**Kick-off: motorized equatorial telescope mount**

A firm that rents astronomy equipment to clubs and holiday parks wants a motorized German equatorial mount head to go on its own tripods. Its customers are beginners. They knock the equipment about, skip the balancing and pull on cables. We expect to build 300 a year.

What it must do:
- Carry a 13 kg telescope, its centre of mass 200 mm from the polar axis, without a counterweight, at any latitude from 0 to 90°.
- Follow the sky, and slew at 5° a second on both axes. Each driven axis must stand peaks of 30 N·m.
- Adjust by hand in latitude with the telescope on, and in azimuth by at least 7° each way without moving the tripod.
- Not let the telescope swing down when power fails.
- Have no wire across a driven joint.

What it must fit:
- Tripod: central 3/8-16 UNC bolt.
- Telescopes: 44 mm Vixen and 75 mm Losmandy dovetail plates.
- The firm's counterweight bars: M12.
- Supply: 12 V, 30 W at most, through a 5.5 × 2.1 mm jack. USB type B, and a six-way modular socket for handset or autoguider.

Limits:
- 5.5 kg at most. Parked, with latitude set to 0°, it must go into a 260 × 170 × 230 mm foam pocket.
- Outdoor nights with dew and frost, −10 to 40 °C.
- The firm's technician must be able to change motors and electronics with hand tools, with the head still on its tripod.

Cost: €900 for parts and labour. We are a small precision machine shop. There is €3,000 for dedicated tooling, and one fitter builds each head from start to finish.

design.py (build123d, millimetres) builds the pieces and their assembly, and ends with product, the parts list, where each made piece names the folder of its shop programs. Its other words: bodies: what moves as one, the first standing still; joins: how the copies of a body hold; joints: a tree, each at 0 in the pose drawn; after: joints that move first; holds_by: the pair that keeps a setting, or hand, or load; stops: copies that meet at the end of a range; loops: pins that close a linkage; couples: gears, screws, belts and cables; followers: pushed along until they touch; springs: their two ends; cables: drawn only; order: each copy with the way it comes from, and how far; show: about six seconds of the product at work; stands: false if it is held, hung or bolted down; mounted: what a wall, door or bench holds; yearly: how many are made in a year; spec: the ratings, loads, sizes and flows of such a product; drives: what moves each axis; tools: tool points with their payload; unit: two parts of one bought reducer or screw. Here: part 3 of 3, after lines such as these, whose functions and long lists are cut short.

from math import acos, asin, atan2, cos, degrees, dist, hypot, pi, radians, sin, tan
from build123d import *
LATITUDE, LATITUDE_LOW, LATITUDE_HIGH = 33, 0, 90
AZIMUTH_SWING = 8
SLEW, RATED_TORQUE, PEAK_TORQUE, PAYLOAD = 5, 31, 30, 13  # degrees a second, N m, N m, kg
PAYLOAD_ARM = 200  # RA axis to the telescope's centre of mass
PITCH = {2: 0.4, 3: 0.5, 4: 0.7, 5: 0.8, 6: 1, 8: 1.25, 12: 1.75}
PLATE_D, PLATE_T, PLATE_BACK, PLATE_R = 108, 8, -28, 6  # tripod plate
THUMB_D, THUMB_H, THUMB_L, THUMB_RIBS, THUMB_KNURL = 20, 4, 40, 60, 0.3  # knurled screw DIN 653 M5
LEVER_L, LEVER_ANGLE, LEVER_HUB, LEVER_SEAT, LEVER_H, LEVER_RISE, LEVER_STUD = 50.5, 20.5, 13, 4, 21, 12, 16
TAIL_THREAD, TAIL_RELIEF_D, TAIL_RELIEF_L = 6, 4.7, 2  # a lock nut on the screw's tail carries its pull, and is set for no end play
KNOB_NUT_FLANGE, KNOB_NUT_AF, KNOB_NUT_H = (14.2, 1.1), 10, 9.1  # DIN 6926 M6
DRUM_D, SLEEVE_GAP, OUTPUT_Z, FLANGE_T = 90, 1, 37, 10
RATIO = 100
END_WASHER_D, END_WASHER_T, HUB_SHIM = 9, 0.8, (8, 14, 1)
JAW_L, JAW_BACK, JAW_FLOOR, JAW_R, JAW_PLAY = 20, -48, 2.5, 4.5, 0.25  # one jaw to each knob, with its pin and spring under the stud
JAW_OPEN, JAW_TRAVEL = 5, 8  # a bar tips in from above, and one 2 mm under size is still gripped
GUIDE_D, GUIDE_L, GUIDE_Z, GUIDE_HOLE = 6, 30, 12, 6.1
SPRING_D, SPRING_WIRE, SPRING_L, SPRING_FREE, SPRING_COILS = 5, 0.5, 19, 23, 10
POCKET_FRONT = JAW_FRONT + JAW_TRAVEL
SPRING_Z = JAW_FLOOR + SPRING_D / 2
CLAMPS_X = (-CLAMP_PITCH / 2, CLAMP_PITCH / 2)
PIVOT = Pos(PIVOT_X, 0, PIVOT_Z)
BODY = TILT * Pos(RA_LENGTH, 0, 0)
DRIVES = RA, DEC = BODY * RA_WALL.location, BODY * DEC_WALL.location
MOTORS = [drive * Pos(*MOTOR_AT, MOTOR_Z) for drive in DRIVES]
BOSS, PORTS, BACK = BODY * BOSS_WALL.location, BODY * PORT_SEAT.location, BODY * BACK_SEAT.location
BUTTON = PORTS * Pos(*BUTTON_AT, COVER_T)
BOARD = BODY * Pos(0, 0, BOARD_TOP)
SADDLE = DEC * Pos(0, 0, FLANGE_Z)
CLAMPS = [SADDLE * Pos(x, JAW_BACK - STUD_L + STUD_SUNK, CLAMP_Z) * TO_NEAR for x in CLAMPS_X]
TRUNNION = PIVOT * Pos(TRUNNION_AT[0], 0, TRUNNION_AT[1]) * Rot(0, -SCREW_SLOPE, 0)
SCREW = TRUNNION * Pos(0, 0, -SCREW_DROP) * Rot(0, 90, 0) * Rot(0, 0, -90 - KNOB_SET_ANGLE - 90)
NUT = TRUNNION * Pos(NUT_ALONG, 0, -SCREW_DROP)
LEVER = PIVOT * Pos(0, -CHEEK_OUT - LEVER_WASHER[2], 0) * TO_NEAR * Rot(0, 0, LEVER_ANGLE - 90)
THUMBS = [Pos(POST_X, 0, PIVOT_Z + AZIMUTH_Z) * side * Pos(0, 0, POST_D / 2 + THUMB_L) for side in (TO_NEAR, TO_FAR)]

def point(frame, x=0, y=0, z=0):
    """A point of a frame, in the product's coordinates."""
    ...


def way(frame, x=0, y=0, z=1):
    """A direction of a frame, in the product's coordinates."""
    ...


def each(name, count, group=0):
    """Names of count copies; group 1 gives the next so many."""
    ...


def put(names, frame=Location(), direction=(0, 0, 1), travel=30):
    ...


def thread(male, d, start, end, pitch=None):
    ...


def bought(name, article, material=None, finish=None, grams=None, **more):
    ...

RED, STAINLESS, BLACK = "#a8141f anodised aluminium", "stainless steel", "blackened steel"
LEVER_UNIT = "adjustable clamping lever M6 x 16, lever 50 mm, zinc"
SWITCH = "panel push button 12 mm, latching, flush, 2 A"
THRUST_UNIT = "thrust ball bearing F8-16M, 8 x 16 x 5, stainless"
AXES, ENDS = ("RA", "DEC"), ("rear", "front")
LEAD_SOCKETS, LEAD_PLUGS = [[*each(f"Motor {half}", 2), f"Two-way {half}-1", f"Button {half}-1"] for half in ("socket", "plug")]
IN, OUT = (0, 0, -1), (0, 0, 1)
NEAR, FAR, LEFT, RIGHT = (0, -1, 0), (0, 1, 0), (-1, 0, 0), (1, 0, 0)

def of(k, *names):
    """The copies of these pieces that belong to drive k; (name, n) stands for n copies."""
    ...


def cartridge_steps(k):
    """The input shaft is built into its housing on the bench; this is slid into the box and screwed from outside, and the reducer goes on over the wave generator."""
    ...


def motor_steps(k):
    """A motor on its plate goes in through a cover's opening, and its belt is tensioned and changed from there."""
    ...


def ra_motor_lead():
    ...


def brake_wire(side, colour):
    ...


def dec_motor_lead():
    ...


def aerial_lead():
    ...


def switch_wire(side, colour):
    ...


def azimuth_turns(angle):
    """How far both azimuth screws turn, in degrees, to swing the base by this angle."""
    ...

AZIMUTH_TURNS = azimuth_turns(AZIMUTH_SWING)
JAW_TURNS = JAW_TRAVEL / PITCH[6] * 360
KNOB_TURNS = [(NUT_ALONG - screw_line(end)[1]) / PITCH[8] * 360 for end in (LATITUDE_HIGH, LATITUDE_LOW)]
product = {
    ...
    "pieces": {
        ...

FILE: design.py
        **bought("Thrust bearing shaft washer", THRUST_UNIT, "stainless steel 440C", "bright steel", 2.5),
        **bought("Key", "parallel key DIN6885 A 2 x 2 x 8, steel C45", "steel C45", "bright steel", 0.24),
        **bought("Hub shim", "shim ring 8 x 14 x 1, steel, DIN 988", "steel strip, cold rolled", "steel", 0.8),
        **bought("Shaft screw, thread lock", "socket cap screw M3 x 8 with captive washer 9 x 0.8, ISO 10644 L, class 8.8", "alloy steel", "zinc steel", 1.2,
                 threads=[thread(True, 3, (0, 0, -END_WASHER_T), (0, 0, -8))]),
        **bought("Friction washer", "clutch lining ring 40 x 16 x 3, moulded, asbestos-free, friction 0.45", "phenolic friction lining", "#cfccc6 plastic", 5.7),
        **bought("Lever washer", "thrust washer 6.2 x 14 x 1.5, steel-backed PTFE", "steel with a PTFE layer", "black steel", 1.4),
        **bought("Knob nut", "nylon-insert flange nut DIN 6926 M6, stainless", "stainless steel 304", STAINLESS, 3.6, threads=[thread(False, TAIL_THREAD, (0, 0, 0), (0, 0, KNOB_NUT_H))]),
        **bought("O-ring", "ORING 50x1.5", "rubber NBR"),
        **bought("Bubble level", "round bubble level 15 x 6", "acrylic", "#b9dc3c plastic", 1.2),
        **bought("Azimuth screw", "knurled thumb screw DIN 653 M5 x 40, low, head 20 x 4", "stainless steel 303", STAINLESS, 15, threads=[thread(True, 5, (0, 0, 0), (0, 0, -THUMB_L))]),
        **bought("Lock lever insert", LEVER_UNIT, "mild steel", BLACK, 11, threads=[thread(True, 6, (0, 0, 0), (0, 0, -LEVER_STUD))]),
        **bought("Lock lever handle", LEVER_UNIT, "zinc die casting", "#9a9ba1 paint", 26),
        **bought("Lock lever screw", LEVER_UNIT, "mild steel", "#c9a58a nickel", 1.2),
        **bought("Power button body", SWITCH, "stainless steel 304", STAINLESS, 5, threads=[thread(True, 12, (0, 0, 0), (0, 0, -12), 0.75)]),
        **bought("Power button cap", SWITCH, "stainless steel 304", STAINLESS, 0.8),
        **bought("Power button nut", "panel nut M12 x 0.75, 14 across flats", "nickel brass", "nickel", 1.1, threads=[thread(False, 12, (0, 0, 0), (0, 0, -3), 0.75)]),
        **bought("USB socket", "USB type B socket for boards, right angle", "tinned brass", "nickel", 3.5),
        **bought("Handset socket", "modular socket RJ12 6P6C for boards, right angle", "PBT", "#b7ada0 plastic", 2.5),
        **bought("Power socket", "DC power jack PJ-102AH, 5.5 x 2.1, right angle, 24 V 5 A", "PBT", "black plastic", 1.5),
        **bought("Motor socket", "JST PH socket, 4 ways, upright, 2 A", "PA66", "white plastic", 0.3),
        **bought("Motor plug", "JST PH plug, 4 ways, 2 A", "PA66", "white plastic", 0.3),
        **bought("Two-way socket", "JST PH socket, 2 ways, upright, 2 A", "PA66", "white plastic", 0.2),
        **bought("Two-way plug", "JST PH plug, 2 ways, 2 A", "PA66", "white plastic", 0.2),
        **bought("Button socket", "JST XH socket, 2 ways, upright, 3 A", "PA66", "white plastic", 0.3),
        **bought("Button plug", "JST XH plug, 2 ways, 3 A", "PA66", "white plastic", 0.3),
        **bought("Aerial", "self-adhesive flex antenna 2.4 GHz, 14 x 7, with MHF III lead", "polyimide", "black plastic", 0.3),
        **bought("Cable clip", "self-adhesive cable clip, 10 x 10, for 5 mm, acrylic tape for 105 C", "PA66", "white plastic", 0.3),
        **bought("Aerial plug", "MHF III coaxial plug for 0.81 mm cable", "gilded bronze", "brass", 0.02),
        **bought("Radio module", "ESP32-S3-MINI-1U processor and radio module, 15.4 x 15.4 x 2.4", "FR4 with a nickel silver can", "nickel", 1.2),
        **bought("Azimuth lock screw", "ISO7380 M5x10", finish=BLACK), **bought("Cheek screw, thread lock", "ISO7380 M4x12", finish=STAINLESS),
        **bought("Post screw, thread lock", "ISO10642 M5x16"),
        **bought("Block screw", "ISO4762 M5x12"), **bought("Disc screw", "ISO4762 M5x12"), **bought("Adapter screw", "ISO10642 M5x14"),
        **bought("Flange screw", "ISO4762 M3x10", finish="nickel"),  # class 12.9 at 2 N m: their friction holds three times the peak torque
        **bought("Sleeve screw", "ISO4762 M3x10", finish=STAINLESS),
        **bought("Reducer screw", "ISO4762 M4x14"), **bought("Boss screw", "ISO4762 M4x14"), **bought("Housing screw", "ISO10642 M3x12"),
        **bought("Motor screw", "ISO4762 M3x8"), **bought("Plate screw", "ISO7380 M4x12"),
        **bought("Knob set screw, thread lock", "ISO4026 M4x6", finish=BLACK), **bought("Cheek dowel", "ISO2338 4x10"),
        **bought("Brake screw", "ISO4762 M2x16"), **bought("Saddle screw, thread lock", "ISO4762 M6x12", finish=STAINLESS),
        **bought("Cover screw", "ISO7380 M3x6", finish=STAINLESS), **bought("Panel screw", "ISO7380 M3x6", finish=STAINLESS),
        **bought("Retainer screw", "ISO7380 M3x6", finish=STAINLESS), **bought("Board screw", "ISO7380 M3x6", finish=STAINLESS),
        **bought("Large pulley set screw, thread lock", "ISO4026 M4x5"), **bought("Small pulley set screw, thread lock", "ISO4026 M3x5"),
        **bought("Clamp stud", "ISO4026 M6x30", finish=STAINLESS), **bought("Centre dowel", "ISO2338 6x10"), **bought("Guide pin", "ISO2338 6x30", finish=STAINLESS),
    },
    "bodies": {
        "tripod": ["Tripod plate-1", "Azimuth post-1", "Post screw, thread lock-1", *each("Azimuth lock screw", 2)],
        "base": ["Base-1", "Pivot pin-1", *each("Bubble level", 2), *each("Cheek", 2), *each("Cheek screw, thread lock", 6), *each("Cheek dowel", 4), "Lever washer-1"],
        "near azimuth screw": ["Azimuth screw-1"],
        "far azimuth screw": ["Azimuth screw-2"],
        "lock lever": ["Lock lever insert-1", "Lock lever handle-1", "Lock lever screw-1"],
        "trunnion": ["Trunnion-1", "Thrust bearing housing washer-1"],
        "latitude knob": ["Latitude screw-1", "Latitude knob-1", "Thrust bearing shaft washer-1", "Knob nut-1", *each("Knob set screw, thread lock", 2)],
        "barrel nut": ["Barrel nut-1"],
        "block": ["Tilting block-1", "RA flange-1", "Output adapter-1", *each("Friction washer", 2), *each("Block screw", 4), *each("Flange screw", 8), *each("Adapter screw", 6),
                  *of(0, "Centre dowel", "Sleeve", ("Sleeve screw", 4), "Flexspline", "Crossed roller bearing inner ring")],
        "box": ["Box frame-1", "Counterweight boss-1", "Port cover-1", "Back cover-1", "Port panel-1", "Aerial-1", "Power button body-1", "Power button nut-1",
                "Controller board-1", "Radio module-1", "Aerial plug-1", "USB socket-1", "Handset socket-1", "Power socket-1", "RA motor case-1", "DEC motor case-1", "Brake body-1",
                *each("Brake screw", 3), *each("Boss screw", 4), *each("Panel screw", 4), *each("Board screw", 4), *LEAD_SOCKETS, *LEAD_PLUGS,
                *[copy for k in (0, 1) for copy in of(
                    k, "Reducer housing", "Circular spline", "Crossed roller bearing outer ring", "Oil seal", ("Reducer screw", 6), ("O-ring", 2), "Bearing housing",
                    ("Housing screw", 3), "Input bearing outer ring", "Bearing retainer", ("Retainer screw", 3), "Timing belt", "Motor plate",
                    ("Plate screw", 2), "Cable clip", ("Motor screw", 3), ("Cover screw", 4), "Board bracket")]],
        **{f"{axis} input": of(k, "Input shaft", "Wave generator", "Key", "Hub shim", "Shaft screw, thread lock", "Large pulley", ("Large pulley set screw, thread lock", 2),
                               "Input bearing inner ring") for k, axis in enumerate(AXES)},
        "RA rotor": ["RA motor shaft-1", "Brake rotor-1", *of(0, "Small pulley", ("Small pulley set screw, thread lock", 2))],
        "DEC rotor": ["DEC motor shaft-1", *of(1, "Small pulley", ("Small pulley set screw, thread lock", 2))],
        "button": ["Power button cap-1"],
        "saddle": ["DEC disc-1", "Saddle-1", *each("Disc screw", 6), *each("Saddle screw, thread lock", 4), *each("Guide pin", 2), *each("Jaw spring", 2),
                   *of(1, "Centre dowel", "Sleeve", ("Sleeve screw", 4), "Flexspline", "Crossed roller bearing inner ring")],
        "rear jaw": ["Saddle jaw-1"],
        "front jaw": ["Saddle jaw-2"],
        "rear clamp knob": of(0, "Clamp knob", "Clamp stud"),
        "front clamp knob": of(1, "Clamp knob", "Clamp stud"),
    },
    "joins": [
        ["Pivot pin-1", "Cheek-2", "press"], ["Centre dowel-1", "Tilting block-1", "press"], ["Centre dowel-2", "DEC disc-1", "press"],
        ["Aerial-1", "Port panel-1", "glue"], ["Cable clip-1", "Port cover-1", "glue"], ["Cable clip-2", "RA motor case-1", "glue"],
        ["Radio module-1", "Controller board-1", "solder"], *[[dowel, "Base-1", "press"] for dowel in each("Cheek dowel", 4)],
        # The plugs hold by their sprung contacts and small detents, which are not drawn, and pull off by hand
        *[[plug, socket, "press"] for plug, socket in zip(LEAD_PLUGS, LEAD_SOCKETS)], ["Aerial plug-1", "Radio module-1", "press"],
        *[[socket, "Controller board-1", "solder"] for socket in ("USB socket-1", "Handset socket-1", "Power socket-1", *LEAD_SOCKETS)],
        *[join for k in (0, 1) for join in (
            [*of(k, "Bubble level"), "Base-1", "glue"], [*of(k, "Guide pin"), "Saddle-1", "press"], [*of(k, "Clamp stud", "Clamp knob"), "glue"],
            [*of(k, "Input bearing inner ring", "Input shaft"), "press"], [*of(k, "Friction washer"), "Tilting block-1", "glue"])],
    ],
    "joints": [
        # In use the two lock screws are eased, and one azimuth screw pushes the base round while the other backs off; the lock screws have no joints
        {"name": "azimuth", "type": "hinge", "on": "tripod", "moves": "base", "at": [0, 0, PLATE_T], "axis": [0, 0, 1], "range": [-AZIMUTH_SWING, AZIMUTH_SWING],
         "after": {"near azimuth screw": AZIMUTH_TURNS, "far azimuth screw": AZIMUTH_TURNS}, "holds_by": ["Azimuth lock screw-1", "Base-1"]},
        *[{"name": f"{side} azimuth screw", "type": "screw", "on": "base", "moves": f"{side} azimuth screw", "at": point(thumb), "axis": way(thumb),
           "pitch": PITCH[5], "range": [-AZIMUTH_TURNS, AZIMUTH_TURNS], "after": {f"{other} azimuth screw": AZIMUTH_TURNS, "azimuth": swing}}
          for side, other, thumb, swing in zip(("near", "far"), ("far", "near"), THUMBS, (AZIMUTH_SWING, -AZIMUTH_SWING))],
        # The ranges of the azimuth screws, the lock lever and the clamp knobs are those of use; each can be screwed right out
        {"name": "latitude lock", "type": "screw", "on": "base", "moves": "lock lever", "at": point(LEVER), "axis": way(LEVER), "pitch": PITCH[6], "range": [0, 90],
         "holds_by": ["Lock lever insert-1", "Lever washer-1"]},  # its stud is greased
        {"name": "latitude", "type": "hinge", "on": "base", "moves": "block", "at": point(PIVOT), "axis": NEAR, "range": [LATITUDE_LOW - LATITUDE, LATITUDE_HIGH - LATITUDE],
         "holds_by": ["Friction washer-1", "Cheek-1"]},  # the self-locking screw holds the load while it is set; locked, the linings alone hold it both ways
        {"name": "trunnion", "type": "hinge", "on": "base", "moves": "trunnion", "at": point(TRUNNION), "axis": NEAR},
        {"name": "latitude knob", "type": "hinge", "on": "trunnion", "moves": "latitude knob", "at": point(SCREW), "axis": way(SCREW), "range": KNOB_TURNS,
         "after": {"latitude lock": 90}},
        {"name": "barrel nut", "type": "slide", "on": "trunnion", "moves": "barrel nut", "at": point(NUT), "axis": way(SCREW)},
        # RA and DEC have no stops, and home is set by eye; below 37 degrees of latitude the controller keeps the saddle from turning underneath, as its knobs would meet the base
        {"name": "RA", "type": "hinge", "on": "block", "moves": "box", "at": point(RA, z=OUTPUT_Z), "axis": way(RA, *IN), "range": [-180, 180]},
        {"name": "DEC", "type": "hinge", "on": "box", "moves": "saddle", "at": point(DEC, z=OUTPUT_Z), "axis": way(DEC), "range": [-180, 180]},
        *[{"name": f"{axis} input", "type": "hinge", "on": "box", "moves": f"{axis} input", "at": point(drive), "axis": way(drive)} for axis, drive in zip(AXES, DRIVES)],
        *[{"name": f"{axis} rotor", "type": "hinge", "on": "box", "moves": f"{axis} rotor", "at": point(motor), "axis": way(motor)} for axis, motor in zip(AXES, MOTORS)],
        {"name": "power button", "type": "slide", "on": "box", "moves": "button", "at": point(BUTTON), "axis": way(BUTTON, *IN), "range": [0, 1.5]},
        *[joint for end, x, clamp in zip(ENDS, CLAMPS_X, CLAMPS) for joint in (
            {"name": f"{end} jaw", "type": "slide", "on": "saddle", "moves": f"{end} jaw", "at": point(SADDLE, x, JAW_BACK, GUIDE_Z), "axis": way(SADDLE, *FAR), "range": [0, JAW_TRAVEL]},
            {"name": f"{end} clamp knob", "type": "screw", "on": "saddle", "moves": f"{end} clamp knob", "at": point(clamp), "axis": way(clamp, *IN),
             "pitch": PITCH[6], "range": [0, JAW_TURNS]})],
    ],
    "stops": [
        *[{"joint": "azimuth", "at": end, "between": ["Base-1", "Azimuth lock screw-1"]} for end in (-AZIMUTH_SWING, AZIMUTH_SWING)],
        {"joint": "latitude", "at": LATITUDE_HIGH - LATITUDE, "between": ["Tilting block-1", "Latitude screw-1"]},
        # The barrel nut meets the latitude screw's collar a fraction of a degree before the flange meets the cheeks, and takes the hand's force
        {"joint": "latitude", "at": LATITUDE_LOW - LATITUDE, "between": ["RA flange-1", "Cheek-1"]},
        *[{"joint": f"{end} jaw", "at": JAW_TRAVEL, "between": [*of(k, "Saddle jaw"), "Saddle-1"]} for k, end in enumerate(ENDS)],
    ],
    "loops": [{"between": ["barrel nut", "block"], "at": point(NUT), "axis": NEAR}],
    "couples": [
        {"follows": "barrel nut", "drive": "latitude knob", "ratio": -PITCH[8] / 360, "between": ["Barrel nut-1", "Latitude screw-1"]},
        *[couple for k, axis in enumerate(AXES) for couple in (
            {"follows": f"{axis} input", "drive": axis, "ratio": -RATIO, "between": of(k, "Wave generator", "Flexspline"), "unit": True},
            {"follows": f"{axis} rotor", "drive": f"{axis} input", "between": of(k, "Small pulley", "Large pulley"), "belt": f"Timing belt-{k + 1}"})],
    ],
    "followers": [{"joint": f"{end} jaw", "between": of(k, "Saddle jaw", "Clamp stud"), "toward": -1} for k, end in enumerate(ENDS)],
    "springs": [{"copy": f"Jaw spring-{k + 1}", "from": ["saddle", point(SADDLE, x, POCKET_FRONT, SPRING_Z)],
                 "to": [f"{ENDS[k]} jaw", point(SADDLE, x, POCKET_FRONT - SPRING_L, SPRING_Z)]} for k, x in enumerate(CLAMPS_X)],
    "drives": [{"joint": axis, "by": [f"{axis} motor case-1", f"{axis} motor shaft-1"], "rated": RATED_TORQUE, "peak": max(RATED_TORQUE, PEAK_TORQUE), "speed": SLEW, "brake": axis == "RA"}
               for axis in AXES],
    "tools": [{"on": "Saddle-1", "at": point(BODY, z=PAYLOAD_ARM), "payload_kg": PAYLOAD}],  # the telescope's centre of mass

    # 12 V rail: mains adapter or battery, 12 V 3 A, through the barrel jack, a 3 A fuse, a MOSFET against reversed poles and a MOSFET switch; 2.5 A at most, slewing.
    #   The power button (two 0.35 mm2 wires to a JST XH plug, 0.1 mA) holds that switch on. It is the stop: it cuts both drivers, and the brake falls in.
    # 3.3 V rail: step-down converter on the board, 0.5 A, for the ESP32-S3 with its USB and radio, the clock, the drivers' logic and the handset.
    # RA and DEC motors: one TMC2226 each (2 A rms), 1.3 A a phase, four-core lead 0.25 mm2 to a JST PH plug (2 A). No encoders: steps are counted from home.
    #   RA keeps its full current when tracking: 0.32 N m, where the full payload asks 0.15 through 300 to 1, and 0.17 in frost. DEC rests at half.
    #   Each driver's DIAG line goes to the processor, which drops the brake on a driver's fault or on a stall in a slew.
    # RA brake: 12 V 0.33 A, low-side MOSFET with a flyback diode, two 0.25 mm2 wires to a JST PH plug. Aerial: 0.81 mm coax to the radio module.
    # Both motors ride in the box with the board, so no lead crosses a joint.
    "cables": [ra_motor_lead(), dec_motor_lead(), brake_wire(1, "red plastic"), brake_wire(-1, "black plastic"), switch_wire(1, "red plastic"), switch_wire(-1, "red plastic"),
               aerial_lead()],
    "order": [
        {"put": ["Tripod plate-1"]},
        put("Azimuth post-1"),
        put("Post screw, thread lock-1", direction=IN),
        {"group": "head", "steps": [
            {"put": ["Box frame-1"]},
            *cartridge_steps(0),
            *cartridge_steps(1),
            *motor_steps(0),
            *motor_steps(1),
            put("Counterweight boss-1", BOSS),
            put(each("Boss screw", 4), BOSS),
            {"group": "controller", "steps": [
                {"put": ["Port cover-1"]},
                put("Port panel-1", PORTS, IN),
                put(["Aerial-1", "Cable clip-1"], PORTS, IN),
                put(each("Board bracket", 2), PORTS, IN),
                put(each("Panel screw", 4), PORTS),
                {"group": "board", "steps": [
                    {"put": ["Controller board-1"]},
                    put(["Radio module-1", "USB socket-1", "Handset socket-1", "Power socket-1", *LEAD_SOCKETS], BOARD)]},
                put("@board", PORTS, IN, 60),
                put(each("Board screw", 4), BOARD),
                put(["Power button body-1", "Power button cap-1"], PORTS),
                put("Power button nut-1", PORTS, IN),
                put([*LEAD_PLUGS, "Aerial plug-1"], BOARD)]},
            put("@controller", PORTS, travel=60),
            put(each("Cover screw", 4), PORTS),
            put("Back cover-1", BACK),
            put(each("Cover screw", 4, 1), BACK),
            {"group": "DEC drum", "steps": [{"put": ["DEC disc-1"]}, put("Centre dowel-2", DEC), put("Sleeve-2", DEC, IN), put(each("Sleeve screw", 4, 1), DEC, IN, 50)]},
            put("@DEC drum", DEC, travel=50),
            put(each("Disc screw", 6), DEC),
            put("Saddle-1", DEC),
            put(each("Saddle screw, thread lock", 4), DEC, travel=40),
            put(each("Jaw spring", 2), DEC),
            put(each("Saddle jaw", 2), DEC),
            put(each("Guide pin", 2), DEC, NEAR, 35),
            *[step for k in (0, 1) for step in (
                {"group": f"clamp knob {k + 1}", "steps": [{"put": of(k, "Clamp knob")}, put(of(k, "Clamp stud"), DEC, FAR)]}, put(f"@clamp knob {k + 1}", DEC, NEAR))],
            put("Output adapter-1", RA),
            put(each("Adapter screw", 6), RA),
            {"group": "RA drum", "steps": [
                {"put": ["Tilting block-1"]}, put("Centre dowel-1", RA, IN), put("RA flange-1", RA, IN), put(each("Block screw", 4), RA, IN),
                put("Sleeve-1", RA, IN), put(each("Sleeve screw", 4), RA, IN, 50)]},
            put("@RA drum", RA, travel=50),
            put(each("Flange screw", 8), RA),
            put("Friction washer-1", direction=NEAR),
            put("Friction washer-2", direction=FAR),
            put("Barrel nut-1", direction=NEAR, travel=50),
            put("Latitude screw-1", SCREW, IN, 70),
            put("Trunnion-1", SCREW, IN, 45),
            put(["Thrust bearing housing washer-1", "Thrust bearing shaft washer-1"], SCREW, IN),
            put("Latitude knob-1", SCREW, IN),
            put("Knob nut-1", SCREW, IN),
            put("Knob set screw, thread lock-1", SCREW, RIGHT, 12),
            put("Knob set screw, thread lock-2", SCREW, FAR, 12),
            {"group": "far cheek", "steps": [{"put": ["Cheek-2"]}, put("Pivot pin-1", direction=FAR, travel=70)]},
            put("@far cheek", direction=FAR, travel=70),
            put("Cheek-1", direction=NEAR),
            {"group": "lock lever", "steps": [{"put": ["Lock lever insert-1", "Lock lever handle-1", "Lock lever screw-1"]}, put("Lever washer-1", LEVER, IN)]},
            put("@lock lever", LEVER),
            {"group": "dowelled base", "steps": [{"put": ["Base-1"]}, put(each("Cheek dowel", 4))]},
            put("@dowelled base", direction=IN),
            put(each("Cheek screw, thread lock", 6), direction=IN),
            put(each("Bubble level", 2), travel=8)]},
        put("@head", travel=40),
        put(each("Azimuth lock screw", 2), travel=15),
        put("Azimuth screw-1", THUMBS[0], travel=40),
        put("Azimuth screw-2", THUMBS[1], travel=40),
    ],
    "show": [
        {"move": {"latitude lock": 90}, "seconds": 0.4},
        {"move": {"latitude knob": -1440, "azimuth": 4, "far azimuth screw": azimuth_turns(4), "near azimuth screw": -azimuth_turns(4)}, "seconds": 1},
        {"move": {"latitude lock": 0}, "seconds": 0.3},
        {"move": {"RA": 75, "DEC": 100}, "seconds": 1.5},
        {"move": {"RA": 92}, "seconds": 1, "steady": True},
        {"move": {"RA": -92, "DEC": -100}, "seconds": 2},
        {"move": {"RA": 0, "DEC": 0}, "seconds": 1},
    ],
    "stands": False,
    "mounted": ["Tripod plate-1"],
    "spec": {"grams": 4860, "volts": 12, "watts": 30,
             "mates": [["Tripod plate-1", "3/8-16"], ["Counterweight boss-1", "M12"]],
             "loads": [{"on": "Saddle-1", "newtons": round(9.81 * PAYLOAD), "way": IN, "at": point(BODY, z=PAYLOAD_ARM)},
                       {"on": "Saddle-1", "newtons": round(9.81 * PAYLOAD), "way": FAR, "at": point(BODY, z=PAYLOAD_ARM)},  # as with RA at 90 degrees on the equator
                       {"on": "Saddle-1", "newtons": round(9.81 * PAYLOAD), "way": way(BODY, *LEFT), "at": point(BODY, z=PAYLOAD_ARM)},  # as at the pole
                       *[{"joint": axis, "newton_metres": PEAK_TORQUE} for axis in AXES]]},
}
